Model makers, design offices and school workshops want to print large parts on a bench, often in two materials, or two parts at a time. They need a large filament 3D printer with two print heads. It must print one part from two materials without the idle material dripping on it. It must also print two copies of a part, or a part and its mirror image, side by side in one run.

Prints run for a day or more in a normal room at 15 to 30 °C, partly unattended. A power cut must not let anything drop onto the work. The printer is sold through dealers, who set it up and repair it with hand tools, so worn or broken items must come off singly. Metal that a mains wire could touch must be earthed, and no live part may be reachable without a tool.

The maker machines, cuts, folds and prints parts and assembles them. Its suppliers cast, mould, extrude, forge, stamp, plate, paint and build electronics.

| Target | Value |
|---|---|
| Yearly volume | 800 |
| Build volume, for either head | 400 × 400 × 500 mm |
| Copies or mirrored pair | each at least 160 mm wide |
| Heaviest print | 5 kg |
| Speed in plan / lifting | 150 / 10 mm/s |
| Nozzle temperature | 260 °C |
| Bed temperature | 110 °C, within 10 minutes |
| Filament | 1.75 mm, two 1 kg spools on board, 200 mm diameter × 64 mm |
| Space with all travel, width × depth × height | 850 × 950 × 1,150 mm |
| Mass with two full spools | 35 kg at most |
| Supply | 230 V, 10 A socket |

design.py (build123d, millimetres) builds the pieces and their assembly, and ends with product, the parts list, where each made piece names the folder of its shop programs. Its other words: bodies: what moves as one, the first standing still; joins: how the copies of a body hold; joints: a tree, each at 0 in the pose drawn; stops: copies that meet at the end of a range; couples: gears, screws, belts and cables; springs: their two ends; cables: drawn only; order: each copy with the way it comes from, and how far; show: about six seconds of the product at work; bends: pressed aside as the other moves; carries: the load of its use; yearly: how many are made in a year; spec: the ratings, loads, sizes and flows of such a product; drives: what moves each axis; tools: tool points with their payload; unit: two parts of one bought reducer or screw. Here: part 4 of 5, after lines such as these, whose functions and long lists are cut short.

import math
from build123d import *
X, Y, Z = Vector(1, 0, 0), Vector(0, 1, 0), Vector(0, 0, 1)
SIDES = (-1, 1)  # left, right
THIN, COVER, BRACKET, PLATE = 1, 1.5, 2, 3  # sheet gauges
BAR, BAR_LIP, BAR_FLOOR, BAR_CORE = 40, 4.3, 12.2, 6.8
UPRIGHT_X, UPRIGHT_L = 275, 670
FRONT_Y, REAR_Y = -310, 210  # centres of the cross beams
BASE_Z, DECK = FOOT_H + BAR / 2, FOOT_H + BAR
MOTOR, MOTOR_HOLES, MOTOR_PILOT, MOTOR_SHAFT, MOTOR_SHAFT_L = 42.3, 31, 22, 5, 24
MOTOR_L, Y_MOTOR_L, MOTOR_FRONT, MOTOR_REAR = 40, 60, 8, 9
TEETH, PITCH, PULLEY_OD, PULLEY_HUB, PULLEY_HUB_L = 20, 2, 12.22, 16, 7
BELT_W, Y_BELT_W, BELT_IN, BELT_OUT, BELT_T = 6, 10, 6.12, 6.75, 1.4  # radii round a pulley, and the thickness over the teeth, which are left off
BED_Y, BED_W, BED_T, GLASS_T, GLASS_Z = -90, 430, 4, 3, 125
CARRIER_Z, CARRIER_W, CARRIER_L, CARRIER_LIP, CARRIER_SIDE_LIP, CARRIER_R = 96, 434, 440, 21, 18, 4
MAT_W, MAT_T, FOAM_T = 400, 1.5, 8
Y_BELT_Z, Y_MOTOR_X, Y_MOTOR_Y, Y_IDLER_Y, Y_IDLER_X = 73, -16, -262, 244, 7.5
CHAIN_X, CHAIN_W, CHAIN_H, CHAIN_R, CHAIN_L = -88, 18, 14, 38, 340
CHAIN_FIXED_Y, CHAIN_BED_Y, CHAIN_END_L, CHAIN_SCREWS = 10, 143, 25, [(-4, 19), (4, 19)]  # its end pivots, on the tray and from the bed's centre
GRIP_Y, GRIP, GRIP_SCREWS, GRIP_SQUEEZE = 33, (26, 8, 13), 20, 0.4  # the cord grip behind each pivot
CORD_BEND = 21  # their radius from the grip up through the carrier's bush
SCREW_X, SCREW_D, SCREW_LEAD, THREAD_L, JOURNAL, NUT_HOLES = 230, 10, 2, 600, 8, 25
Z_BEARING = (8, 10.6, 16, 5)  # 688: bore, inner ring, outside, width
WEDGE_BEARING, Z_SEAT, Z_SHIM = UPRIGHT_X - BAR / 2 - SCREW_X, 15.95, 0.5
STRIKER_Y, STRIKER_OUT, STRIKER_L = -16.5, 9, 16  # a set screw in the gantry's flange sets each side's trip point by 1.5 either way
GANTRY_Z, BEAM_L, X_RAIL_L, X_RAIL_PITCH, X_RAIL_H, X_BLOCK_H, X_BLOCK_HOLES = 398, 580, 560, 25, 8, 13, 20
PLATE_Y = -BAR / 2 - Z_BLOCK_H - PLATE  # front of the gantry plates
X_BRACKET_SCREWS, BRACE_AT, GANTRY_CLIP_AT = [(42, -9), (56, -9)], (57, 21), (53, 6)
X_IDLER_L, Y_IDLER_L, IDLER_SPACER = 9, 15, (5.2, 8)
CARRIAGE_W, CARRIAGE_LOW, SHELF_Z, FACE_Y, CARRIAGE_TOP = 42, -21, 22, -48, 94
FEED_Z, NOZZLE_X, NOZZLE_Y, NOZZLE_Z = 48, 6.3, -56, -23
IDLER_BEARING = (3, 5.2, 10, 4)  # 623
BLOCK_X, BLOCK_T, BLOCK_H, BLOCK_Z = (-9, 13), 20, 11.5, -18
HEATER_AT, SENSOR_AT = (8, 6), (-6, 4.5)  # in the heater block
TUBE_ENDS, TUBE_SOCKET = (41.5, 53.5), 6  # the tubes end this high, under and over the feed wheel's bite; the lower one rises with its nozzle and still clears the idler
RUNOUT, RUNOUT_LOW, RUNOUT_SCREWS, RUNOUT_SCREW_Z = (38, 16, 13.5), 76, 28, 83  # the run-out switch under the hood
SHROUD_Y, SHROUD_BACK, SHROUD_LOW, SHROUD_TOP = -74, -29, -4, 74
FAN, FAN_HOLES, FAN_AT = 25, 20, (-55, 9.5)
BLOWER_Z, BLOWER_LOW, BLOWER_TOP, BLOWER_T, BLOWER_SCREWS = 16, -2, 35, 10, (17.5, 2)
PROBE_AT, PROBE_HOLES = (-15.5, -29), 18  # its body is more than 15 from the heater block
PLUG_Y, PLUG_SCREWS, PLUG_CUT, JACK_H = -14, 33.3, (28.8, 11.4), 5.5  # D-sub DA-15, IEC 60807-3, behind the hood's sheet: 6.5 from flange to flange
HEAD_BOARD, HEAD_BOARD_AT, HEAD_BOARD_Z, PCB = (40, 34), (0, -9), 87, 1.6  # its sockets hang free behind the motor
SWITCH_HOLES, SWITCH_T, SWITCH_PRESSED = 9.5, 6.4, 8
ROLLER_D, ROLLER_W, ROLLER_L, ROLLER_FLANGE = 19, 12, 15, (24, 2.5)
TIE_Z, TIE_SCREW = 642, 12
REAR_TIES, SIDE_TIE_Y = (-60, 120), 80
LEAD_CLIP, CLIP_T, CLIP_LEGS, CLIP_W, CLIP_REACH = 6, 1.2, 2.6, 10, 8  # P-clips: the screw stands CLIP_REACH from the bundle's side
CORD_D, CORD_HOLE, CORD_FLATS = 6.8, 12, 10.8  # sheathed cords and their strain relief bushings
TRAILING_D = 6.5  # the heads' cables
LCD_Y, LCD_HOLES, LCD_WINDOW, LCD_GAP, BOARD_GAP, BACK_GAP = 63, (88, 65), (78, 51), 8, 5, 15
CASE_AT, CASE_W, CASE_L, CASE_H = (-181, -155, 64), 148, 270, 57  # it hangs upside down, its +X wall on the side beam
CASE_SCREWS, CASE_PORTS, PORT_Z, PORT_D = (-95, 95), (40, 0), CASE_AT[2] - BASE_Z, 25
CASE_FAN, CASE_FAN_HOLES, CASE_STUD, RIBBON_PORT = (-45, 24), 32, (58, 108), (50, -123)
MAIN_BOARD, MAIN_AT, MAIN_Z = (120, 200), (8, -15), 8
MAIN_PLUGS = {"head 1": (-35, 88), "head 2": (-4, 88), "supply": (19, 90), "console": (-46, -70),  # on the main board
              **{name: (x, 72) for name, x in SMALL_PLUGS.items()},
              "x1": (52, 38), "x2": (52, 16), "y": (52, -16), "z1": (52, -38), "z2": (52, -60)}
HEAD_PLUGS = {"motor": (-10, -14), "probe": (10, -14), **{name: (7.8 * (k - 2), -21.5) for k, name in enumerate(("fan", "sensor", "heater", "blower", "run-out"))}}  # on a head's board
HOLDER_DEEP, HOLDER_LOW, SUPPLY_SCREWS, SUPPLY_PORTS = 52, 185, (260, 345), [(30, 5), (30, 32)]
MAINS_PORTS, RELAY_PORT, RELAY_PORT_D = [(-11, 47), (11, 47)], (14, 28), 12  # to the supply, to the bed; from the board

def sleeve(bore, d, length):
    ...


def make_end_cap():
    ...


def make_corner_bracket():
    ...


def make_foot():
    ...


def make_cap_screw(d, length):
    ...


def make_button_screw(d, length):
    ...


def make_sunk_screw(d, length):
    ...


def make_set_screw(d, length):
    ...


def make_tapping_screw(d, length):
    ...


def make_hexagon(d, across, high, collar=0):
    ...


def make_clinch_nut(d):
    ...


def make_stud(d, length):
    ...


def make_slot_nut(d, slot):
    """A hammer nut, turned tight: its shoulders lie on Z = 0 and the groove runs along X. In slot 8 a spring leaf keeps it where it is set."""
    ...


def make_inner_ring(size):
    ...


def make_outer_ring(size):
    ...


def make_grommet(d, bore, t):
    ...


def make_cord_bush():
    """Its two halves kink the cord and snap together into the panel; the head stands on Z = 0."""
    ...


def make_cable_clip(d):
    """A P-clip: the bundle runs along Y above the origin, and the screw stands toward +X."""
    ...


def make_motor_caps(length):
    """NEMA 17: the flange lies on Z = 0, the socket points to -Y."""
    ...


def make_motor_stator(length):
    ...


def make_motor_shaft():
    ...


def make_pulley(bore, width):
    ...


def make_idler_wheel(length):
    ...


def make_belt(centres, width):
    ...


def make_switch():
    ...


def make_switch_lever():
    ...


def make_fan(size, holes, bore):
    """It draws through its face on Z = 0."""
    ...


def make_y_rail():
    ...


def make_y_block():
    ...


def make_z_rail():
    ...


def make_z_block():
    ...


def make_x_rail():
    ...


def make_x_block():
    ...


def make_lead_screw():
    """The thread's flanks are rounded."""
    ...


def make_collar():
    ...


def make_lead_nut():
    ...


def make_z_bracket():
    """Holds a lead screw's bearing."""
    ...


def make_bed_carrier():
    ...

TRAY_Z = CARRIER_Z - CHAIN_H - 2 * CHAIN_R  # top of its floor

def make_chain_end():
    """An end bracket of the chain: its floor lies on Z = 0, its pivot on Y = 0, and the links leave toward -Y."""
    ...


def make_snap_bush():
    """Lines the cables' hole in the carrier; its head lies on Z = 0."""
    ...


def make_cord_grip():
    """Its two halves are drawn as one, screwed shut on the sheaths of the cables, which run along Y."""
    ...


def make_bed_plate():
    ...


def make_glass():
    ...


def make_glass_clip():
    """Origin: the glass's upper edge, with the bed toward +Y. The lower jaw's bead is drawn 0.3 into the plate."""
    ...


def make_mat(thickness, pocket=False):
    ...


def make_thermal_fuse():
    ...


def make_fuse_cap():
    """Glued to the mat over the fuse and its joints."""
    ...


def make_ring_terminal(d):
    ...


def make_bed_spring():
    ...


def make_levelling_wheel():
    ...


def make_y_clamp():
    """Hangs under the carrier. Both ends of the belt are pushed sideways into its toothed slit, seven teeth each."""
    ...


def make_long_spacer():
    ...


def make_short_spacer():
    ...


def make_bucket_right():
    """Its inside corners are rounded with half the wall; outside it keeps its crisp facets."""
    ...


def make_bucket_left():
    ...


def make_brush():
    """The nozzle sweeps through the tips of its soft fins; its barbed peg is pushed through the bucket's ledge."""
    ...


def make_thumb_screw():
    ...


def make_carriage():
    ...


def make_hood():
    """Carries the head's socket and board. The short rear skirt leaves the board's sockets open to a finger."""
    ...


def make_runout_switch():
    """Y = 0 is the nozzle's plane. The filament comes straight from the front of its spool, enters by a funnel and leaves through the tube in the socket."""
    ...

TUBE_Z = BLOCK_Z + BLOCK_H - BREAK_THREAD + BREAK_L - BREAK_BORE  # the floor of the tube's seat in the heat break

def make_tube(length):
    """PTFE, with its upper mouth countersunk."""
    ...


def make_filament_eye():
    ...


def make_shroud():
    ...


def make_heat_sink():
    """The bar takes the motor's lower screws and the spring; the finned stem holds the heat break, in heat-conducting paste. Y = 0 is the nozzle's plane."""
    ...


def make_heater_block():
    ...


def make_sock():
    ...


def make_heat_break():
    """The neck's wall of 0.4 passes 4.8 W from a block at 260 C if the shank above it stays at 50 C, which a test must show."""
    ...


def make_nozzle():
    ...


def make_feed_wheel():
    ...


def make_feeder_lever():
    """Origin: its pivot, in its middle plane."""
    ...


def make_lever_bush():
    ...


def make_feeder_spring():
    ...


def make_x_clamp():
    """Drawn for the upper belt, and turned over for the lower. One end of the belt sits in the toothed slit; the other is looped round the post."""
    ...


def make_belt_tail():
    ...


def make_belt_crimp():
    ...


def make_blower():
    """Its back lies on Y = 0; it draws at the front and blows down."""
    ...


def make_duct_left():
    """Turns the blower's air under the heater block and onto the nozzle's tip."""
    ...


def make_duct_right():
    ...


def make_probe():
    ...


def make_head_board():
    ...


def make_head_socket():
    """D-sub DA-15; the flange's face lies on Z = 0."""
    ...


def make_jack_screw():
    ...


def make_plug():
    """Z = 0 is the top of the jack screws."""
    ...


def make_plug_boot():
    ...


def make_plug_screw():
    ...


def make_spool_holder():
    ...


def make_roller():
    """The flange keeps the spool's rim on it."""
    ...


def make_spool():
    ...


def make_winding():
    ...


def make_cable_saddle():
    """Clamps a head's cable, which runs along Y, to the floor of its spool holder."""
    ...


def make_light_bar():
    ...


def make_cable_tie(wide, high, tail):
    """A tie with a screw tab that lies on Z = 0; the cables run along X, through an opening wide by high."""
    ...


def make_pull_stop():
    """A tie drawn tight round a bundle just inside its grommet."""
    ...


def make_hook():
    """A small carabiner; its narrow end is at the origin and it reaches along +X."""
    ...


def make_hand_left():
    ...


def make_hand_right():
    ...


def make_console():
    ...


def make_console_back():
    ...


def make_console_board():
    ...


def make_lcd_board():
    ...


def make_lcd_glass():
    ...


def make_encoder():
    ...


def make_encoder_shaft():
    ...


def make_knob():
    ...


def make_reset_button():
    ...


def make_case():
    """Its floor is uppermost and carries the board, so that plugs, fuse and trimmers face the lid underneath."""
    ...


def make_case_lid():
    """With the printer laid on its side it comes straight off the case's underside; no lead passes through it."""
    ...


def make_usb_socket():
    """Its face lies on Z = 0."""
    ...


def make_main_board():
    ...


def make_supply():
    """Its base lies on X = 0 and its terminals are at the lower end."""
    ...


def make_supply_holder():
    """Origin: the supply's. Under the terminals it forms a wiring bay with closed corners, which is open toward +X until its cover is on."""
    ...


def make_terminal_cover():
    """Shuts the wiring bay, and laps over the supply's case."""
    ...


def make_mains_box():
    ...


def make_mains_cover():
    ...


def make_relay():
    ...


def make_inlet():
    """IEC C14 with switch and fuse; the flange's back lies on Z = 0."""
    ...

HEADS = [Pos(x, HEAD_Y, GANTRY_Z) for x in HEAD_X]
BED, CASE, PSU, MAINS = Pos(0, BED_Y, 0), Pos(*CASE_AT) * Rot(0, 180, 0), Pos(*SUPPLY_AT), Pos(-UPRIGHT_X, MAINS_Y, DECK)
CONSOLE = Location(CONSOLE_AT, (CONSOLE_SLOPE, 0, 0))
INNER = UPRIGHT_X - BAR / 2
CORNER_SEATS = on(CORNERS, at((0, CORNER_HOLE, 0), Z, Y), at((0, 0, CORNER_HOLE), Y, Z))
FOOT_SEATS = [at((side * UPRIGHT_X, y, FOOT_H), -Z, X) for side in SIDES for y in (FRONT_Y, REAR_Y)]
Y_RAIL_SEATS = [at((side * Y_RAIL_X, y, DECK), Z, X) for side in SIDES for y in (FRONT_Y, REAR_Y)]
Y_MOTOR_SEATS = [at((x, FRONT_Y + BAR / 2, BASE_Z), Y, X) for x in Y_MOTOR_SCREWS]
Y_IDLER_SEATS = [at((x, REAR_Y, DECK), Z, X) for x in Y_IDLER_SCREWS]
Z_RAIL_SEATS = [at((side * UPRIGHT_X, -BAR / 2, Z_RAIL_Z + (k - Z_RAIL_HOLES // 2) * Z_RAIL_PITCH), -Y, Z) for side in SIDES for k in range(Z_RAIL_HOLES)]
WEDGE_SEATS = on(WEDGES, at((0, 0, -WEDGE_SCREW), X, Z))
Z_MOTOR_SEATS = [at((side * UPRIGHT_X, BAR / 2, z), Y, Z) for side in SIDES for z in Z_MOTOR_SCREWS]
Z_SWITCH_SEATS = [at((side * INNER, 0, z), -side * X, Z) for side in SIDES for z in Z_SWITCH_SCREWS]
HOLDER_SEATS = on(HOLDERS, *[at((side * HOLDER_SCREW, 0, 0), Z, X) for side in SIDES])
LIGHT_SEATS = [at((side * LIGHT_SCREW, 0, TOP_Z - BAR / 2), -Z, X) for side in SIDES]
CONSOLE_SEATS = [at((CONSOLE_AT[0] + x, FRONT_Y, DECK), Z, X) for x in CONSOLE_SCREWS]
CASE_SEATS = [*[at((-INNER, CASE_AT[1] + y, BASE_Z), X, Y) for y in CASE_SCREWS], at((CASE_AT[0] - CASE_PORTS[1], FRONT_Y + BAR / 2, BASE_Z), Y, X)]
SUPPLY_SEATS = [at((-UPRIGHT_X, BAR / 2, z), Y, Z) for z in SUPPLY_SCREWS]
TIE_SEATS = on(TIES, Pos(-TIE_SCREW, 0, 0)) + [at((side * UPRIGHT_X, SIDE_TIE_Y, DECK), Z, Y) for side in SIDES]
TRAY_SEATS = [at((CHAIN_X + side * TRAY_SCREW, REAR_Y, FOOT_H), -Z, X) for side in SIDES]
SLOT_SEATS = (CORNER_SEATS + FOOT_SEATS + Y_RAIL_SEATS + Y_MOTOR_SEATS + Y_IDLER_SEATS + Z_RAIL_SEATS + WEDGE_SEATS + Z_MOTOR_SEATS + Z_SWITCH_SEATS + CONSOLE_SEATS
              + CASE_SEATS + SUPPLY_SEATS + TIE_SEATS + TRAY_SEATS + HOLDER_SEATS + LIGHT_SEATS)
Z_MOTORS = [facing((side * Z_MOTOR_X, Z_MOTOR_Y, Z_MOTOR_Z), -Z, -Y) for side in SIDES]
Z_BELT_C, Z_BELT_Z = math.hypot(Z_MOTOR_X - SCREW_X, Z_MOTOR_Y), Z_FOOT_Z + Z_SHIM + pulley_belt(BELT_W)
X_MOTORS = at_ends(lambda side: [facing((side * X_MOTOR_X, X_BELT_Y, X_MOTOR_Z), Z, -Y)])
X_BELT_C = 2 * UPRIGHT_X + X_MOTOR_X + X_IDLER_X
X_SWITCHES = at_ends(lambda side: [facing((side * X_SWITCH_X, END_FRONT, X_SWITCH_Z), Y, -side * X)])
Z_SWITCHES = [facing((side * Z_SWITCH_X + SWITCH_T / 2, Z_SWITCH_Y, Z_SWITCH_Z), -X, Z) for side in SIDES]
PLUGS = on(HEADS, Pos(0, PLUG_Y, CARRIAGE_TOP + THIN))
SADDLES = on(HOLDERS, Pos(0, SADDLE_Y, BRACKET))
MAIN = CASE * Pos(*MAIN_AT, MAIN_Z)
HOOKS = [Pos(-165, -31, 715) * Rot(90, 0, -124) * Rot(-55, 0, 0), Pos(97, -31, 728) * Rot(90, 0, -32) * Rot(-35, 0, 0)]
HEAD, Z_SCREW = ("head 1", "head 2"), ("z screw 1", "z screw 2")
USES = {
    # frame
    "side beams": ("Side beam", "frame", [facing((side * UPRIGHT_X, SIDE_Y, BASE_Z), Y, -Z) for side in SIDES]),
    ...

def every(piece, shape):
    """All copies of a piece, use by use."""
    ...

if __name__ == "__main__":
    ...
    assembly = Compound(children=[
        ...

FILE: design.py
        *every("Carriage", make_carriage()),  # Carriage
        *every("Hood", make_hood()),  # Hood
        *every("Feeder lever", make_feeder_lever()),  # Feeder lever
        *every("Spool holder", make_spool_holder()),  # Spool holder
        *every("Console", make_console()),  # Console
        *every("Console back", make_console_back()),  # Console back
        *every("Case", make_case()),  # Case
        *every("Case lid", make_case_lid()),  # Case lid
        *every("Supply holder", make_supply_holder()),  # Supply holder
        *every("Terminal cover", make_terminal_cover()),  # Terminal cover
        *every("Mains box", make_mains_box()),  # Mains box
        *every("Mains cover", make_mains_cover()),  # Mains cover
        *every("Bed carrier", make_bed_carrier()),  # Bed carrier
        *every("Bed plate", make_bed_plate()),  # Bed plate
        *every("Shroud", make_shroud()),  # Shroud
        *every("Heat sink", make_heat_sink()),  # Heat sink
        *every("Heater block", make_heater_block()),  # Heater block
        *every("Levelling wheel", make_levelling_wheel()),  # Levelling wheel
        *every("Long idler spacer", make_long_spacer()),  # Long idler spacer
        *every("Short idler spacer", make_short_spacer()),  # Short idler spacer
        *every("Heat break", make_heat_break()),  # Heat break
        *every("Feed wheel", make_feed_wheel()),  # Feed wheel
        *every("Lever bush", make_lever_bush()),  # Lever bush
        *every("Bed spring", make_bed_spring()),  # Bed spring
        *every("Feeder spring", make_feeder_spring()),  # Feeder spring
        *every("Y belt clamp", make_y_clamp()),  # Y belt clamp
        *every("X belt clamp", make_x_clamp()),  # X belt clamp
        *every("Left duct", make_duct_left()),  # Left duct
        *every("Right duct", make_duct_right()),  # Right duct
        *every("Z bearing bracket", make_z_bracket()),  # Z bearing bracket
        *every("Left purge bucket", make_bucket_left()),  # Left purge bucket
        *every("Right purge bucket", make_bucket_right()),  # Right purge bucket
        *every("Main board", make_main_board()),  # Main board
        *every("Console board", make_console_board()),  # Console board
        *every("Head board", make_head_board()),  # Head board
        *every("End cap", make_end_cap()),  # End cap
        *every("Corner bracket", make_corner_bracket()),  # Corner bracket
        *every("Foot", make_foot()),  # Foot
        *every("Slot nut M5", make_slot_nut(5, 8)),  # Slot nut M5
        *every("Slot nut M4", make_slot_nut(4, 8)),  # Slot nut M4
        *every("Beam nut M5", make_slot_nut(5, 6)),  # Beam nut M5
        *every("Beam nut M3", make_slot_nut(3, 6)),  # Beam nut M3
        *every("Y guide", make_y_rail()),  # Y guide
        *every("Y block", make_y_block()),  # Y block
        *every("Z guide", make_z_rail()),  # Z guide
        *every("Z block", make_z_block()),  # Z block
        *every("X rail", make_x_rail()),  # X rail
        *every("X block", make_x_block()),  # X block
        *every("Lead screw", make_lead_screw()),  # Lead screw
        *every("Lead nut", make_lead_nut()),  # Lead nut
        *every("Collar", make_collar()),  # Collar
        *every("Z bearing inner ring", make_inner_ring(Z_BEARING)),  # Z bearing inner ring
        *every("Z bearing outer ring", make_outer_ring(Z_BEARING)),  # Z bearing outer ring
        *every("Idler bearing inner ring", make_inner_ring(IDLER_BEARING)),  # Idler bearing inner ring
        *every("Idler bearing outer ring", make_outer_ring(IDLER_BEARING)),  # Idler bearing outer ring
        *every("Z shim", sleeve(8.1, 10.5, Z_SHIM)),  # Z shim
        *every("Idler shim", sleeve(3.1, 5, 0.5)),  # Idler shim
        *every("Motor caps", make_motor_caps(MOTOR_L)),  # Motor caps
        *every("Motor stator", make_motor_stator(MOTOR_L)),  # Motor stator
        *every("Motor shaft", make_motor_shaft()),  # Motor shaft
        *every("X motor caps", make_motor_caps(MOTOR_L)),  # X motor caps
        *every("X motor stator", make_motor_stator(MOTOR_L)),  # X motor stator
        *every("X motor shaft", make_motor_shaft()),  # X motor shaft
        *every("Y motor caps", make_motor_caps(Y_MOTOR_L)),  # Y motor caps
        *every("Y motor stator", make_motor_stator(Y_MOTOR_L)),  # Y motor stator
        *every("Y motor shaft", make_motor_shaft()),  # Y motor shaft
        *every("Pulley", make_pulley(MOTOR_SHAFT, BELT_W)),  # Pulley
        *every("Y pulley", make_pulley(MOTOR_SHAFT, Y_BELT_W)),  # Y pulley
        *every("Screw pulley", make_pulley(JOURNAL, BELT_W)),  # Screw pulley
        *every("X idler sleeve", sleeve(5, 8, X_IDLER_L)),  # X idler sleeve
        *every("X idler", make_idler_wheel(X_IDLER_L)),  # X idler
        *every("Y idler sleeve", sleeve(5, 8, Y_IDLER_L)),  # Y idler sleeve
        *every("Y idler", make_idler_wheel(Y_IDLER_L)),  # Y idler
        *every("X belt", make_belt(X_BELT_C, BELT_W)),  # X belt
        *every("Y belt", make_belt(Y_IDLER_Y - Y_MOTOR_Y, Y_BELT_W)),  # Y belt
        *every("Z belt", make_belt(Z_BELT_C, BELT_W)),  # Z belt
        *every("Belt tail", make_belt_tail()),  # Belt tail
        *every("Belt crimp", make_belt_crimp()),  # Belt crimp
        *every("Switch", make_switch()),  # Switch
        *every("Switch lever", make_switch_lever()),  # Switch lever
        *every("Glass", make_glass()),  # Glass
        *every("Glass clip", make_glass_clip()),  # Glass clip
        *every("Chain end", make_chain_end()),  # Chain end
        *every("Cord grip", make_cord_grip()),  # Cord grip
        *every("Snap bush", make_snap_bush()),  # Snap bush
        *every("Heater mat", make_mat(MAT_T)),  # Heater mat
        *every("Insulation", make_mat(FOAM_T, pocket=True)),  # Insulation
        *every("Thermal fuse", make_thermal_fuse()),  # Thermal fuse
        *every("Fuse cap", make_fuse_cap()),  # Fuse cap
        *every("Ring terminal", make_ring_terminal(4)),  # Ring terminal
        *every("Earth washer", sleeve(4.3, 8, 1)),  # Earth washer
        *every("Contact washer", sleeve(4.1, 14.2, 1)),  # Contact washer
        *every("Brush", make_brush()),  # Brush
        *every("Thumb screw", make_thumb_screw()),  # Thumb screw
        *every("Guide tube", make_tube(TUBE_ENDS[0] - TUBE_Z)),  # Guide tube
        *every("Inlet tube", make_tube(RUNOUT_LOW + TUBE_SOCKET - TUBE_ENDS[1])),  # Inlet tube
        *every("Filament eye", make_filament_eye()),  # Filament eye
        *every("Nozzle", make_nozzle()),  # Nozzle
        *every("Cartridge heater", make_stud(5.96, BLOCK_T)),  # Cartridge heater
        *every("Thermistor", make_stud(2.96, BLOCK_T)),  # Thermistor
        *every("Sock", make_sock()),  # Sock
        *every("Probe", make_probe()),  # Probe
        *every("Sink fan", make_fan(FAN, FAN_HOLES, 2.8)),  # Sink fan
        *every("Case fan", make_fan(40, CASE_FAN_HOLES, 3.4)),  # Case fan
        *every("Blower", make_blower()),  # Blower
        *every("Head socket", make_head_socket()),  # Head socket
        *every("Jack screw", make_jack_screw()),  # Jack screw
        *every("Head plug", make_plug()),  # Head plug
        *every("Plug boot", make_plug_boot()),  # Plug boot
        *every("Plug screw", make_plug_screw()),  # Plug screw
        *every("Cable hook", make_hook()),  # Cable hook
        *every("Roller sleeve", sleeve(8, 13.5, ROLLER_L)),  # Roller sleeve
        *every("Roller", make_roller()),  # Roller
        *every("Run-out switch", make_runout_switch()),  # Run-out switch
        *every("Red spool", make_spool()),  # Red spool
        *every("Red filament", make_winding()),  # Red filament
        *every("Blue spool", make_spool()),  # Blue spool
        *every("Blue filament", make_winding()),  # Blue filament
        *every("Left print", make_hand_left()),  # Left print
        *every("Right print", make_hand_right()),  # Right print
        *every("Cable tie", make_cable_tie(25, 9, 23)),  # Cable tie
        *every("Small cable tie", make_cable_tie(8.5, 4.5, 4)),  # Small cable tie
        *every("Pull stop", make_pull_stop()),  # Pull stop
        *every("Cable clip 6", make_cable_clip(LEAD_CLIP)),  # Cable clip 6
        *every("Cable saddle", make_cable_saddle()),  # Cable saddle
        *every("Cord bush", make_cord_bush()),  # Cord bush
        *every("Light bar", make_light_bar()),  # Light bar
        *every("Display", make_lcd_board()),  # Display
        *every("Display glass", make_lcd_glass()),  # Display glass
        *every("Spacer 8", sleeve(3.2, 5, LCD_GAP)),  # Spacer 8
        *every("Spacer 5", sleeve(3.2, 5, BOARD_GAP)),  # Spacer 5
        *every("Standoff M3x15", make_hexagon(3, 5, BACK_GAP)),  # Standoff M3x15
        *every("Encoder", make_encoder()),  # Encoder
        *every("Encoder shaft", make_encoder_shaft()),  # Encoder shaft
        *every("Knob", make_knob()),  # Knob
        *every("Reset button", make_reset_button()),  # Reset button
        *every("Power supply", make_supply()),  # Power supply
        *every("Relay", make_relay()),  # Relay
        *every("Mains inlet", make_inlet()),  # Mains inlet
        *every("USB socket", make_usb_socket()),  # USB socket
        *every("Grommet 25", make_grommet(PORT_D, PORT_D - 6, THIN)),  # Grommet 25
        *every("Grommet 12", make_grommet(RELAY_PORT_D, 8, COVER)),  # Grommet 12
        *every("Cap screw M8x45", make_cap_screw(8, 45)),  # Cap screw M8x45
        *every("Cap screw M5x25", make_cap_screw(5, 25)),  # Cap screw M5x25
        *every("Cap screw M5x16", make_cap_screw(5, 16)),  # Cap screw M5x16
        *every("Cap screw M5x10", make_cap_screw(5, 10)),  # Cap screw M5x10
        *every("Cap screw M3x22", make_cap_screw(3, 22)),  # Cap screw M3x22
        *every("Cap screw M3x20", make_cap_screw(3, 20)),  # Cap screw M3x20
        *every("Cap screw M3x16", make_cap_screw(3, 16)),  # Cap screw M3x16
        *every("Cap screw M3x12", make_cap_screw(3, 12)),  # Cap screw M3x12
        *every("Cap screw M3x8", make_cap_screw(3, 8)),  # Cap screw M3x8
        *every("Cap screw M8x25", make_cap_screw(8, 25)),  # Cap screw M8x25
        *every("Cap screw M4x10", make_cap_screw(4, 10)),  # Cap screw M4x10
        *every("Cap screw M2x10", make_cap_screw(2, 10)),  # Cap screw M2x10
        *every("Button screw M5x12", make_button_screw(5, 12)),  # Button screw M5x12
        *every("Button screw M5x10", make_button_screw(5, 10)),  # Button screw M5x10
        *every("Button screw M5x8", make_button_screw(5, 8)),  # Button screw M5x8
        *every("Button screw M4x12", make_button_screw(4, 12)),  # Button screw M4x12
        *every("Button screw M4x10", make_button_screw(4, 10)),  # Button screw M4x10
        *every("Button screw M4x8", make_button_screw(4, 8)),  # Button screw M4x8
        *every("Button screw M4x5", make_button_screw(4, 5)),  # Button screw M4x5
        *every("Earth screw M4x10", make_button_screw(4, 10)),  # Earth screw M4x10
        *every("Button screw M3x8", make_button_screw(3, 8)),  # Button screw M3x8
        *every("Button screw M3x6", make_button_screw(3, 6)),  # Button screw M3x6
        *every("Button screw M3x5", make_button_screw(3, 5)),  # Button screw M3x5
        *every("Button screw M2.5x14", make_button_screw(2.5, 14)),  # Button screw M2.5x14
        *every("Button screw M3x25", make_button_screw(3, 25)),  # Button screw M3x25
        *every("Sunk screw M4x40", make_sunk_screw(4, 40)),  # Sunk screw M4x40
        *every("Sunk screw M4x12", make_sunk_screw(4, 12)),  # Sunk screw M4x12
        *every("Set screw M3x16", make_set_screw(3, STRIKER_L)),  # Set screw M3x16
        *every("Set screw M3x5", make_set_screw(3, 5)),  # Set screw M3x5
        *every("Set screw M3x4", make_set_screw(3, 4)),  # Set screw M3x4
        *every("Set screw M3x3", make_set_screw(3, 3)),  # Set screw M3x3
        *every("Tapping screw 4.2x9.5", make_tapping_screw(4.2, 9.5)),  # Tapping screw 4.2x9.5
        *every("Tapping screw 2.9x13", make_tapping_screw(2.9, 13)),  # Tapping screw 2.9x13
        *every("Tapping screw 2.2x9.5", make_tapping_screw(2.2, 9.5)),  # Tapping screw 2.2x9.5
        *every("Stud M5x35", make_stud(5, 35)),  # Stud M5x35
        *every("Stud M5x25", make_stud(5, 25)),  # Stud M5x25
        *every("Stud M4x10", make_stud(4, 10)),  # Stud M4x10
        *every("Clinch standoff", sleeve(3, 4.2, MAIN_Z)),  # Clinch standoff
        *every("Nut M8", make_hexagon(8, 13, 6.8)),  # Nut M8
        *every("Nut M4", make_hexagon(4, 7, 3.2)),  # Nut M4
        *every("Nut M3", make_hexagon(3, 5.5, 2.4)),  # Nut M3
        *every("Nut M2.5", make_hexagon(2.5, 5, 2)),  # Nut M2.5
        *every("Nut M2", make_hexagon(2, 4, 1.6)),  # Nut M2
        *every("Clinch nut M4", make_clinch_nut(4)),  # Clinch nut M4
        *every("Clinch nut M3", make_clinch_nut(3)),  # Clinch nut M3
        *every("Washer M4", sleeve(4.3, 9, 0.8)),  # Washer M4
        *every("Lock nut M5", make_hexagon(5, 8, 4.7, 1.5)),  # Lock nut M5
        *every("Washer M3", sleeve(3.2, 7, 0.5)),  # Washer M3
    ])


# ---------------------------------------------------------------- product
PROFILE, STEEL, MILD_STEEL, SHEET, ALUMINIUM = "aluminium 6063-T6", "steel DC01", "mild steel S235", "aluminium 5052-H32", "aluminium 6061-T6"
BLACK, ANODISED, DARK = "#161616 paint", "black anodised", "#222226 plastic"
STEPPER = "stepper motor NEMA 17, 40 long, 1.8 deg, 1.5 A, 0.42 N m, long D flat, with socket"
X_STEPPER = STEPPER + ", black"
Y_STEPPER = "stepper motor NEMA 17, 60 long, 1.8 deg, 1.7 A, 0.65 N m, long D flat, with socket"
X_GUIDE = "profile rail and carriages miniature 12, long, 560 long, 3.72 kN"
Y_GUIDE = "twin-shaft linear guide rail 23 x 21, 580 long, with roller carriages"
Z_GUIDE = "twin-shaft linear guide rail 36 x 12, 625 long, with roller carriage"
LEAD_SET = "lead screw Tr10 x 2, 650 long, ends turned to 8, with flanged brass nut"
X_IDLER_SET, Y_IDLER_SET = [f"idler pulley GT2, 20 teeth, {width} mm belt, on ball bearings, bore 5" for width in (BELT_W, Y_BELT_W)]
MICROSWITCH = "limit microswitch 20 x 10 x 6.4 with a 16 mm lever, 5 A"
ROLLER = "flanged track roller 8 x 19 x 15, flange 24, on two ball bearings"
HEAD_PLUG = "D-sub plug DA-15 with hood"
DISPLAY = "graphic LCD module 12864, ST7920, 128 x 64 dots, 93 x 70, 5 V"
ENCODER = "rotary encoder EC11 with push switch, D shaft 6 x 20"
RED_SPOOL, BLUE_SPOOL = [f"spool 200 x 64 with 1 kg of {colour} PLA filament 1.75" for colour in ("red", "blue")]


def made(folder, material, finish, **more):
    return {"folder": folder, "material": material, "finish": finish, **more}


def bought(name, material, finish, grams, **more):
    return {"bought": name, "material": material, "finish": finish, "grams": grams, **more}


def thread(male, d, pitch, start, end):
    return {"male": male, "d": d, "pitch": pitch, "from": list(start), "to": list(end)}


def tapped(d, centres, start, end):
    return [thread(False, d, {3: 0.5, 4: 0.7, 5: 0.8}[d], (x, y, start), (x, y, end)) for x, y in centres]


def hub_thread(bore):
    return [thread(False, 3, 0.5, way * PULLEY_HUB / 2 + Z * PULLEY_HUB_L / 2, way * bore / 2 + Z * PULLEY_HUB_L / 2) for way in (X, Y)]


def numbered():
    """The copies' names of each use, in the assembly's order."""
    count, names = {}, {}
    for use, (piece, _, places) in USES.items():
        names[use] = [f"{piece}-{count.get(piece, 0) + k + 1}" for k in range(len(places))]
        count[piece] = count.get(piece, 0) + len(places)
    return names


N = numbered()
PLACE = {name: place for use, names in N.items() for name, place in zip(names, USES[use][2])}


def half(use, k):
    """The left (0) or right (1) copies of a use."""
    return N[use][k * len(N[use]) // 2:(k + 1) * len(N[use]) // 2]


def bodies():
    groups = {"frame": []}
    for use, (_, body, _) in USES.items():
        for k, name in enumerate(body if isinstance(body, tuple) else [body]):
            groups.setdefault(name, []).extend(half(use, k) if isinstance(body, tuple) else N[use])
    return groups


def xyz(vector):
    return [round(v, 4) for v in vector]


def spot(place, *point):
    return xyz((place * Pos(*point)).position)


def axis(place):
    return Plane(place).z_dir


def pairs(first, second, how):
    return [[a, b, how] for a, b in zip(N[first], N[second] * (len(N[first]) // len(N[second])))]


def hinge(name, body, place, **more):
    return {"name": name, "type": "hinge", "on": body, "moves": more.pop("moves", name), "at": spot(place, 0, 0, 0), "axis": xyz(axis(place)), **more}


def slide(name, body, moves, point, way, travel, **more):
    return {"name": name, "type": "slide", "on": body, "moves": moves, "at": list(point), "axis": xyz(way), "range": list(travel), **more}


def put(names, way, travel=60):
    return [{"put": list(names), "from": xyz(way), "travel": travel}]


def fit(names, sense=1, travel=None):
    """Screws, nuts and rings, each along its own axis."""
    ways = {}
    for name in names:
        ways.setdefault(tuple(xyz(axis(PLACE[name]) * sense + Vector(0, 0, 0))), []).append(name)
    return [step for way, group in ways.items() for step in put(group, way, travel or 50)]


def drop(names):
    """Hammer nuts drop into their slot and turn a quarter."""
    return [{**put([name], axis(PLACE[name]), 15)[0], "turn": {"at": spot(PLACE[name], 0, 0, 0), "axis": xyz(axis(PLACE[name])), "angle": 90}} for name in names]


def first(names):
    return [{"put": list(names)}]


def wound(names):
    return [{"put": [name], "in_place": "wound"} for name in names]


def aside(name, steps, way, travel=80):
    return [{"group": name, "steps": steps}, *put(["@" + name], way, travel)]


def slot_nuts(seats):
    return drop([name for name, seat in zip(N["slot nuts"], SLOT_SEATS) if seat in seats])


def switch_steps(letter, k=None):
    case, lever, screws, nuts = ([N[f"{letter} {use}"] for use in ("switch", "switch lever", "switch screws", "switch nuts")] if k is None
                                 else [half(f"{letter} {use}", k) for use in ("switches", "switch levers", "switch screws", "switch nuts")])
    return put(case + lever, axis(PLACE[case[0]]), 20) + fit(screws, travel=15) + fit(nuts, travel=6)


def clinch(names):
    return fit(names, travel=6)


def earth_steps(name):
    return fit(N[f"{name} stud"], -1, 15) + [step for use in ("washer", "ring", "nut") for step in fit(N[f"{name} {use}"], travel=12)]


def clip_steps(name):
    return [step for use in ("clips", "clip washers", "clip screws") for step in fit(N[f"{name} {use}"], travel=15)]


def chain_steps(name):
    return clinch(N[f"{name} chain nuts"]) + [step for use in ("chain end", "chain screws", "grip", "grip screws") for step in fit(N[f"{name} {use}"], travel=25)]


def motor(letter, k):
    return [*half(f"{letter} caps", k), *half(f"{letter} stators", k), *half(f"{letter} shafts", k)]


def z_switch_steps(k):
    inward, own = -SIDES[k] * X, lambda use: half(f"z {use}", k)
    return [*aside(f"z switch {k + 1}", first(own("switch plates")) + put(own("switches") + own("switch levers"), inward, 20) + fit(own("switch screws"), travel=15), inward, 20),
            *fit(own("switch plate screws"))]


def z_steps(k):
    hand = ("left", "right")[k]
    return [*aside(f"z drive {k + 1}", first(N[f"{hand} z bracket"]) + put(motor("z", k), Z) + fit(half("z motor screws", k)) + put(half("z pulleys", k), -Z, 30) + fit(half("z set screws", k), travel=10), Y),
            *fit(half("z motor bracket screws", k))]


def end_steps(k):
    hand, length = ("left", "right")[k], ("long", "short")[k]
    return [*aside(f"x drive {k + 1}", first(N[f"{hand} x bracket"]) + clinch(half("x bracket nuts", k) + half("thumb nuts", k) + half("cover nuts", k))
                   + put(N[f"{length} stud"], -Z) + put(motor("x", k), -Z) + fit(half("x motor screws", k)) + put(N[f"{length} spacer"], Z)
                   + put(half("x idler sleeves", k) + half("x idlers", k), Z) + fit(half("x idler nuts", k)), -Y),
            *fit(half("x bracket screws", k)), *put(half("x pulleys", k), Z, 30), *fit(half("x set screws", k), travel=8)]


def cover_steps(k):
    hand = ("left", "right")[k]
    return [*aside(f"end cover {k + 1}", first(N[f"{hand} cover"]) + clinch(half("brace nuts", k)) + switch_steps("x", k), -Y, 90), *fit(half("cover screws", k) + half("brace screws", k)),
            *put(N[f"{hand} bucket"], -Y), *fit(half("thumb screws", k)), *put(half("brushes", k), Z, 15)]


def head_steps(k):
    hand, own = -SIDES[k], lambda use: half(use, k)
    hot_end = [*first(own("sinks")), *put(own("breaks"), -Z), *fit(own("sink set screws")), *put(own("tubes"), Z), *put(own("heater blocks"), -Z, 20), *put(own("nozzles"), -Z, 20),
               *put(own("heaters") + own("sensors"), Y, 30), *fit(own("block set screws")), *put(own("socks"), -Z, 20), *put(own("feeder springs"), Z, 20)]
    shroud = [*first(own("shrouds")), *put(own("fans"), Y), *fit(own("fan screws")), *fit(own("fan nuts"), travel=8), *put(N[("left duct", "right duct")[k]], -Z, 20), *put(own("blowers"), -Y), *fit(own("blower screws"))]
    hood = [*first(own("hoods")), *put(own("eyes"), Z, 10), *aside(f"head board {k + 1}", first(own("head boards")) + put(own("sockets"), Z, 20), -Z, 40), *fit(own("jack screws"))]
    return [*put(own("feed caps") + own("feed stators") + own("feed shafts"), Y), *fit(own("feed motor screws")), *put(own("feed wheels"), -Y, 30), *fit(own("feed set screws")),
            *put(own("bushes"), -Y, 20),
            *aside(f"lever {k + 1}", first(own("levers")) + put(own("idler shims"), -Y, 10) + put(own("idler inner rings") + own("idler outer rings"), -Y, 10)
                   + put(own("idler head shims"), -Y, 10) + fit(own("idler screws")), -Y, 30),
            *put(own("bush washers"), -Y, 20), *fit(own("bush screws")), *aside(f"run-out {k + 1}", first(own("run-outs")) + put(own("inlet tubes"), -Z, 15), -Y, 30), *fit(own("run-out screws")),
            *aside(f"hot end {k + 1}", hot_end, -Z, 70), *fit(own("sink screws")), *aside(f"shroud {k + 1}", shroud, -Y, 60), *fit(own("shroud screws")),
            *aside(f"hood {k + 1}", hood, Z, 40), *fit(own("hood screws")), *put(own("plugs") + own("boots"), Z, 20), *fit(own("plug screws"))]


def carriage_steps(k):
    own = lambda use: half(use, k)
    nuts, probe = ([], []) if k else (N["probe nuts"], put(N["probe"], -Z) + fit(N["probe screws"]))
    return [*aside(f"carriage {k + 1}", first(own("carriages")) + clinch(own("run-out nuts") + own("hood nuts") + nuts), -Y), *fit(own("carriage screws")), *probe,
            *put(own("x clamps"), -Y if k else -Z), *fit(own("x clamp screws"), travel=20), *wound(own("belt tails")), *put(own("belt crimps"), SIDES[k] * X, 15)]


def holder_steps(k):
    steps = first(half("holders", k)) + clinch(half("saddle nuts", k))
    for sleeve_, roller, axle, nut in zip(*[half(use, k) for use in ("roller sleeves", "rollers", "axles", "axle nuts")]):
        steps += put([sleeve_, roller], Z, 30) + fit([axle]) + fit([nut], travel=12)
    return aside(f"spool holder {k + 1}", steps + put(half("saddles", k), Y) + fit(half("saddle screws", k), travel=10), Z)


FACE = axis(CONSOLE)
# Each cable is laid and plugged in before its cover, tie or clip is closed; a head's leads go into its board while the hood is still in the hand. The cables have no steps here
ORDER = [
    *first(N["side beams"]), *put(N["uprights"], Z), *put(N["cross beams"][:1], -Y), *put(N["cross beams"][1:], Y), *fit(N["base bolts"]),
    *slot_nuts(CORNER_SEATS), *put(N["corners"], Z), *fit(N["corner screws"], travel=18), *slot_nuts(FOOT_SEATS), *put(N["feet"], -Z), *fit(N["foot screws"]),
    *drop(N["frame earth nut"]), *[step for use in ("contact washer", "ring", "washer", "earth screw") for step in fit(N[f"frame {use}"], travel=15)], *slot_nuts(CASE_SEATS),

    *aside("case", first(N["case"]) + put(N["board posts"], Z, 15) + clinch(N["lid nuts"]) + earth_steps("case") + put(N["case fan"], -Y, 15) + fit(N["case fan screws"])
           + fit(N["case grommets"], -1, 15), Z),
    *fit(N["case screws"], travel=20), *put(N["main board"], -Z, 70), *fit(N["board screws"]), *fit(N["pull stops"], travel=10), *fit(N["usb"], -1, 10), *fit(N["usb screws"]),
    *slot_nuts(TRAY_SEATS), *aside("chain tray", first(N["tray"]) + chain_steps("tray"), -Z), *fit(N["tray screws"]), *slot_nuts(Y_MOTOR_SEATS),
    *aside("y drive", first(N["y bracket"]) + put(N["y caps"] + N["y stator"] + N["y shaft"], -X) + fit(N["y motor screws"]) + put(N["y pulley"], X, 30) + fit(N["y set screws"], travel=10), Z),
    *fit(N["y bracket screws"]), *slot_nuts(Y_IDLER_SEATS),
    *aside("y idler", first(N["y idler bracket"]) + put(N["y idler sleeve"] + N["y idler"], -X) + fit(N["y axle"]) + fit(N["y axle nut"]) + switch_steps("y"), Z), *fit(N["y idler bracket screws"]),
    *slot_nuts(Y_RAIL_SEATS), *put(N["y rails"] + N["y blocks"], Z), *fit(N["y rail screws"]), *fit(N["y stops"]),
    *slot_nuts(Z_RAIL_SEATS), *put(N["z rails"] + N["z blocks"], -Y), {**fit(N["z rail screws"])[0], "aside": {name: [0, 0, -60] for name in N["z blocks"]}},
    *slot_nuts(WEDGE_SEATS), *put(N["z brackets"][::2], X, 10), *put(N["z brackets"][1::2], -X, 10), *fit(N["z bracket screws"]), *slot_nuts(Z_SWITCH_SEATS), *z_switch_steps(0), *z_switch_steps(1),
    *put(N["lower outer rings"] + N["lower inner rings"], Z, 20), *put(N["z shims"], Z, 20), *put(N["screw pulleys"], Z, 20),
    *slot_nuts(Z_MOTOR_SEATS), *z_steps(0), *z_steps(1), *wound(N["z belts"]),
    *aside("carrier", first(N["carrier"]) + earth_steps("carrier") + chain_steps("carrier") + fit(N["carrier bush"], travel=15) + put(N["y clamp"], -Z) + fit(N["y clamp screws"]), Z),
    *fit(N["carrier screws"]), *wound(N["y belt"]),
    *aside("gantry", first(N["x beam"]) + drop(N["beam nuts"] + N["rail nuts"]) + put(N["x rail"] + N["x blocks"], -Y) + fit(N["x rail screws"]) + put(N["left plate"] + N["right plate"], Y)
           + clinch(N["gantry clip nuts"]) + fit(N["beam screws"]), -Y, 120), *fit(N["plate screws"]), *put(N["lead nuts"], -Z), *fit(N["lead nut screws"]),
    *fit(N["strikers"], travel=20), *fit(N["striker nuts"], travel=10),
    *put(N["top beam"], Z), *fit(N["top bolts"]), *fit(N["end caps"], travel=15),
    *put(N["lead screws"], Z, 700), *fit(N["screw set screws"], travel=4.5), *put(N["collars"], -Z, 15), *fit(N["collar set screws"], travel=4.5), *put(N["upper outer rings"] + N["upper inner rings"], Z, 60),
    *end_steps(0), *end_steps(1), *carriage_steps(0), *carriage_steps(1), *wound(N["x belts"]), *head_steps(0), *head_steps(1), *cover_steps(0), *cover_steps(1),
    *clip_steps("gantry"), *slot_nuts(TIE_SEATS), *fit(N["ties"] + N["side ties"], travel=20), *fit(N["tie screws"], travel=20), *slot_nuts(SUPPLY_SEATS),
    *aside("supply holder", first(N["supply holder"]) + clinch(N["bay nuts"]) + earth_steps("holder") + fit(N["supply bushes"], travel=15), Y),
    *fit(N["supply holder screws"]), *put(N["supply"], Z, 170), *fit(N["supply screws"]), *put(N["terminal cover"], X, 10), *fit(N["bay screws"], travel=10), *drop(N["box nuts"] + N["relay nuts"]),
    *aside("mains box", first(N["mains box"]) + clinch(N["mains box nuts"]) + earth_steps("box") + fit(N["mains bushes"], travel=15) + put(N["mains grommet"], -Y, 15), Y, 140),
    *fit(N["box washers"], travel=15), *fit(N["box screws"], travel=20), *put(N["relay"], Z, 30), *fit(N["relay screws"], travel=70), *put(N["inlet"], Y),
    {"group": "mains cover", "steps": first(N["mains cover"]) + earth_steps("mains cover")}, {"put": ["@mains cover"], "path": [[0, 0, 14], [0, 140, 0]]}, *fit(N["mains cover screws"], travel=12),
    *put(N["bed springs"], Z, 20),
    *aside("hot bed", first(N["bed plate"]) + fit(N["level screws"]) + fit(N["level nuts"]) + put(N["mat"], -Z) + put(N["fuse"], -Z) + put(N["fuse cap"], -Z) + put(N["foam"], -Z)
           + fit(N["bed earth screw"]) + fit(N["bed earth nuts"][:1]) + fit(N["bed earth"]) + fit(N["bed earth washer"]) + fit(N["bed earth nuts"][1:]), Z, 45),
    *put(N["level wheels"], -Z, 15), *put(N["glass"], Z, 20), *put(N["glass clips"][:2], -Y, 15), *put(N["glass clips"][2:], Y, 15), *slot_nuts(CONSOLE_SEATS),
    *aside("console", first(N["console"]) + put(N["lcd spacers"], -FACE) + put(N["lcd"] + N["lcd glass"], -FACE) + put(N["board spacers"], -FACE)
           + aside("console board", first(N["console board"]) + put(N["encoder"] + N["encoder shaft"], FACE) + put(N["reset"], FACE), -FACE) + fit(N["lcd screws"]) + put(N["back posts"], -FACE)
           + put(N["console back"], -FACE) + fit(N["back screws"]) + put(N["knob"], FACE, 20), Z), *fit(N["console screws"]),
    *slot_nuts(LIGHT_SEATS), *put(N["light"], -Z), *fit(N["light screws"]), *slot_nuts(HOLDER_SEATS), *holder_steps(0), *holder_steps(1), *fit(N["holder screws"]), *put(N["hooks"], -Y, 10),
    *put(N["lid"], -Z), *fit(N["lid screws"]),
    *put(N["red spool"] + N["red filament"], Z), *put(N["blue spool"] + N["blue filament"], Z),
    *put(N["left print"] + N["right print"], Z, 10),
]


def via(body, *points, place=Pos()):
    return [(body, (place * Pos(*point)).position) for point in points]


def cable(d, route, finish="black rubber"):
    """At each point it runs midway between its ways from the point before and to the point after."""
    ways = [(b - a).normalized() for (_, a), (_, b) in zip(route, route[1:])]
    heads = [ways[0], *[(a + b).normalized() for a, b in zip(ways, ways[1:])], ways[-1]]
    return {"d": d, "finish": finish, "through": [[body, xyz(point), xyz(way)] for (body, point), way in zip(route, heads)]}


def cores(d, route, finishes=("red rubber", "black rubber"), apart=X, starts=None):
    """A lead of single cores side by side; with starts, each core comes from a terminal of its own."""
    return [cable(d, [*(starts[k] if starts else ()), *[(body, point + apart * d * (k - (len(finishes) - 1) / 2)) for body, point in route]], finish) for k, finish in enumerate(finishes)]


def switch_tags(body, switch):
    """The common and the normally closed one."""
    return [via(body, (x, -9.3, SWITCH_T / 2), (x, -11.5, SWITCH_T / 2), place=switch) for x in (-8, 8)]


CORE_D, BROWN, BLUE, YELLOW = 2.4, "brown rubber", "blue rubber", "#9ab820 rubber"


def cord(starts, route, ends, finishes=(BROWN, BLUE, YELLOW)):
    """A sheathed cord along route, and its cores (live, neutral, earth) from their starts to their ends."""
    places = (X * 1.3 + Z * 0.7, X * -1.3 + Z * 0.7, Z * -1.5)
    return [cable(CORD_D, route), *[cable(CORE_D, [*start, *[(body, point + aside) for body, point in route], *end], finish)
                                    for start, end, aside, finish in zip(starts, ends, places, finishes)]]


BLACKS, WHITES, PHASES = ("black rubber",) * 2, ("white rubber",) * 2, ("black rubber", "green rubber", "red rubber", "blue rubber")
# The leads' places in the case's two grommets: which grommet, across, up
LANES = {"head 1": (0, -4.5, 3.5), "head 2": (0, 2.5, 5.3), "x1": (0, -5.5, -3.5), "z1": (0, -1.5, -6.5), "x1 switch": (0, -1, -1.5), "z1 switch": (0, 3, -6.8),
         "earth": (0, 7, -2), "light": (0, 3, -2), "supply": (1, 3.5, 4.5), "x2": (1, -3, 6), "z2": (1, -6.5, 1.5), "y": (1, -5, -4.5),
         "x2 switch": (1, -1.5, 0.5), "z2 switch": (1, 0, -7), "y switch": (1, 4, -6), "relay": (1, 6.5, -2), "bed sensor": (1, 2, -2)}
PLUG_TOP = PCB + 10


def into_case(name):
    port, across, high = LANES[name]
    return via("frame", *[(CASE_PORTS[port] + across, CASE_L / 2 + out, PORT_Z + high) for out in (22, 5, -9)], place=CASE)


def to_board(name):
    """Through a grommet of the case to the main board's plug of that name."""
    x, y = MAIN_PLUGS[name]
    over = [(x - 8, y + 35, PLUG_TOP + 16)] if y < 30 else []
    return into_case(name) + via("frame", ((x + CASE_PORTS[LANES[name][0]]) / 2, 108, PLUG_TOP + 14), *over, (x, y + 5, PLUG_TOP + 12), (x, y, PLUG_TOP), place=MAIN)


def down_upright(across):
    """Behind the left upright through the cable tie, round the supply and down to the case."""
    x, y = -UPRIGHT_X + across, BAR / 2 + 6.5
    return via("frame", (x, y + 2, TIE_Z + 35), (x, y + 1, TIE_Z), (x, y + 2, TIE_Z - 14), (x, y + 3, 540), (x, y + 7, 490), (x, 75, 425), (x, 138, 377), (x, 140, HOLDER_LOW),
               (across / 2 - 243, 125 + across, 150), (across / 2 - 234, 100 + across, 100), (across / 2 - 230, 55, 52))


def under_base(lane):
    """Along the inner faces of the right and the rear beam, through its ties, and forward to the case."""
    z, y = BASE_Z + 4.7 * (lane - 2), REAR_Y - BAR / 2 - 7.5
    return via("frame", (INNER - 18, y - 12, z), (INNER - 50, y - 1, z), (INNER - 90, y, z), (0, y, z), (-80, y, z), (-120, y - 6, z), (-158, 140, z), (-172, 60, z))


def head_cables(k):
    """The trailing cable, its tether, and the leads inside a head."""
    hand, plug, eye = -SIDES[k], spot(PLUGS[k], 0, 0, JACK_H + 40), spot(HOOKS[k], (34, 38)[k], 0, 0)
    saddle = [spot(SADDLES[k], 0, y, TRAILING_D / 2 - GRIP_SQUEEZE) for y in (-14, 14)]
    rise, hang, fall = [([(-148, -93, 566)], [(-182, -84, 602), (-209, -72, 638), (-218, -58, 661), (-208, -45, 685)],
                         [(-150, -27, 685), (-110, -32, 663), (-76, -38, 635), (-52, -40, 621), (-29, -42, 639), (-20, -44, 679), (-28, -48, 720), (-55, -55, 747), (-95, -68, 760),
                          (-122, -76, 768), (-143, -72, 782), (-156, -50, 792), (-155, -10, 785), *saddle, (-170, 76, 777), (-225, 68, 758), (-272, 36, 720)]),
                        ([(137, -93, 568)], [(161, -84, 607), (178, -70, 653), (170, -55, 692), (149, -43, 709)],
                         [(113, -25, 694), (92, -29, 665), (65, -36, 634), (33, -38, 624), (1, -40, 640), (-13, -44, 679), (-1, -48, 722), (32, -56, 756), (73, -68, 777),
                          (106, -74, 787), (136, -62, 791), (150, -30, 792), (152, 5, 783), *saddle, (132, 76, 777), (60, 50, 762), (-20, 27, 755), (-200, 27, 750), (-258, 28, 722)])][k]
    trailing = via(HEAD[k], plug, (plug[0] - hand, plug[1], plug[2] + 8), *rise) + via("frame", *hang, eye, *fall) + down_upright((-8, -1)[k]) + to_board(HEAD[k])
    tether = via("frame", *[[(-112, -56, 783), (-106, -64, 781), (-136, -47, 747)], [(112, -56, 783), (103, -60, 780), (101, -43, 750)]][k], spot(HOOKS[k], 1.5, 0, 0))
    ferrule = [("frame", tether[-1][1] + (tether[-2][1] - tether[-1][1]).normalized() * out) for out in (4, 16)]
    end = lambda name: (HEAD_PLUGS[name][0], PLUG_Y - HEAD_PLUGS[name][1], HEAD_BOARD_Z - 6)

    def lead(name, lane, *start):
        """Under the carriage's shelf to the rear, and up behind the motor."""
        x, y, _ = end(name)
        way = [(lane, -17, 16.5), (lane, -2, 17.5), (lane, 5, 28), (lane, 5, 58)]
        return via(HEAD[k], *[(hand * a, b, c) for a, b, c in (*start, *way)], (0.8 * x + 0.2 * hand * lane, y, 72), end(name), place=HEADS[k])

    back, heater, sensor = NOZZLE_Y + BLOCK_T / 2, NOZZLE_X + HEATER_AT[0], NOZZLE_X + SENSOR_AT[0]
    leads = [*cores(1.6, lead("heater", 3.8, (heater, back, BLOCK_Z + HEATER_AT[1]), (heater, back + 4, -11.5), (13, -32, -3), (8, -27, 10)), ("red fabric",) * 2),  # braided glass
             *cores(0.9, lead("sensor", 1.2, (sensor, back, BLOCK_Z + SENSOR_AT[1]), (sensor, back + 3, -13), (1, -33, -4), (1, -27, 10)), WHITES),
             *cores(0.9, lead("fan", -2.8, (-17, FAN_AT[0] + FAN / 2, 10), (-14, -39, 11), (-7, -35, 13), (-4, -26, 15.5))),
             *cores(0.9, lead("blower", -0.8, (0, SHROUD_Y, BLOWER_Z), (1, -70.5, BLOWER_Z), (8, -68, 15), (18, -62, 14), (18.5, -46, 14), (14, -36, 16), (2, -26, 17.5))),
             *cores(0.9, via(HEAD[k], (0, FACE_Y - 3, RUNOUT_LOW), (0, FACE_Y + 2, RUNOUT_LOW - 1.5), (4, -36, 74), (13, -12, 73.5), (15, 4, 73.5), end("run-out"), place=HEADS[k]), BLACKS),
             *cores(1.2, via(HEAD[k], (0, FACE_Y + BRACKET + MOTOR_L - 4.5, FEED_Z + MOTOR / 2 + 4), (-5, -5, 76), end("motor"), place=HEADS[k]), PHASES)]
    if not k:
        leads += cores(0.8, lead("probe", -5.2, (PROBE_AT[0] + 5.5, PROBE_AT[1], 17), (-6.5, -25, 17)), ("red rubber", "yellow rubber", "white rubber", "black rubber"))
    return [cable(TRAILING_D, trailing), cable(5, tether), cable(7.5, ferrule, "black plastic"), *leads]


def side_cables(k):
    """One side's X and Z motors and home switches."""
    side, n = SIDES[k], k + 1
    flip = lambda *points: [(side * x, y, z) for x, y, z in points]
    socket = lambda motor: [spot(motor, 0, -MOTOR / 2 - out, 4.5 - MOTOR_L) for out in (4, 10)]
    hangs = [[[(317, -42, 328), (337, -55, 270), (355, -82, 195), (349, -120, 125), (328, -160, 70), (318, -170, 33), (313, -142, 11), (311, -75, 24), (309, 0, 53), (306, 55, 69)],
              [(312, -36, 328), (331, -50, 270), (348, -77, 195), (343, -115, 125), (323, -155, 70), (312, -165, 35), (307, -140, 16), (305, -75, 29), (303, 0, 58), (301, 53, 71)]],
             [[(312, -42, 328), (323, -55, 270), (319, -82, 195), (314, -120, 125), (308, -160, 70), (304, -170, 33), (303, -142, 11), (304, -75, 24), (304, 0, 53), (304, 55, 69)],
              [(311, -36, 328), (308, -50, 270), (311, -77, 195), (318, -115, 125), (313, -155, 70), (310, -165, 35), (309, -140, 16), (310, -75, 29), (309, 0, 58), (308, 58, 71)]]][k]

    def hanging(lane, off):
        """Down through the gantry's clip, in a loop that is long enough for its highest place, and through the tie on the side beam."""
        x, y, z = UPRIGHT_X + GANTRY_CLIP_AT[0] - LEAD_CLIP / 2 - CLIP_REACH, PLATE_Y + PLATE + CLIP_T + LEAD_CLIP / 2 + off, GANTRY_Z + GANTRY_CLIP_AT[1]
        tie = [(UPRIGHT_X + out, SIDE_TIE_Y + 1.4 * off, DECK + high) for out, high in ((18, 4.3), (TIE_SCREW, 4.3), (0, 7), (-20, 5))]
        return (via("gantry", *flip((x, y, z + 7), (x, y, z - 7), (x, y + 2, z - 16), (x - 1, y + 2, z - 45))) + via("frame", *flip(*hangs[lane], *tie))
                + (via("frame", (246, 98 + 4 * lane, 54), (244, 135, 38 + 4 * lane)) + under_base(lane) if k else via("frame", (-238, 68 + 4 * lane, 56))))

    motor_lead = via("gantry", *socket(X_MOTORS[k]), *flip((314, -35, 348), (319, -14, 375), (320, -12, 412), (318, -24, 425))) + hanging(0, -0.5)
    switch_lead = via("gantry", *flip((305, -110, 415), (317, -95, 421), (317, -62, 426.5), (317, -43, 427.2), (317, -36.5, 424))) + hanging(1, 2)
    z_lead = via("frame", *socket(Z_MOTORS[k]), *flip((242, 91, 145), (238, 88, 100), (240, 96, 60) if k else (232, 70, 55))) + (via("frame", (248, 135, 44)) + under_base(2) if k else [])
    z_switch = via("frame", *flip((245, -6, 136), (245, 10, 130), (249, 17, 118), (249.5, 18, 105), (249, 20, 75), (251, 38, 54) if k else (240, 28, 50))) + (via("frame", (251, 130, 50)) + under_base(3) if k else [])
    return [cable(4, motor_lead + to_board(f"x{n}")), *cores(1.8, switch_lead + to_board(f"x{n} switch"), BLACKS, starts=switch_tags("gantry", X_SWITCHES[k])),
            cable(4, z_lead + to_board(f"z{n}")), *cores(1.3, z_switch + to_board(f"z{n} switch"), starts=switch_tags("frame", Z_SWITCHES[k]))]


def chain(lane=0):
    """The chain's way, from its pivot under the carrier round the loop to its pivot on the tray."""
    x, moving, z = CHAIN_X + lane, BED_Y + CHAIN_BED_Y, TRAY_Z + CHAIN_H / 2 + CHAIN_R
    y = (moving + CHAIN_FIXED_Y - CHAIN_L + math.pi * CHAIN_R) / 2
    loop = [(x, y - CHAIN_R * math.sin(a), z + CHAIN_R * math.cos(a)) for a in map(math.radians, range(0, 181, 30))]
    return via("bed", (x, moving, z + CHAIN_R), (x, y + 20, z + CHAIN_R), *loop[:3]) + via("frame", *loop[3:], (x, y + 20, z - CHAIN_R), (x, CHAIN_FIXED_Y, z - CHAIN_R))


def from_bed(lane):
    """Down through the carrier's bush, through the grip in front of it, the chain and the grip on the tray, and over the tray's wall."""
    x, grip, high = CHAIN_X + lane, CHAIN_BED_Y + GRIP_Y, CARRIER_Z - CHAIN_H / 2
    bend = [(x, grip + GRIP[1] / 2 + CORD_BEND * math.sin(a), high + CORD_BEND * (1 - math.cos(a))) for a in map(math.radians, (75, 50, 25, 0))]
    return (via("bed", *bend, (x, grip - GRIP[1] / 2, high), place=BED) + chain(lane)
            + via("frame", *[(x, CHAIN_FIXED_Y + GRIP_Y + y, TRAY_Z + CHAIN_H / 2) for y in (-4, 8)], (x - 7, 82 + lane, 22), (x - 30, 98 + lane, 28)))
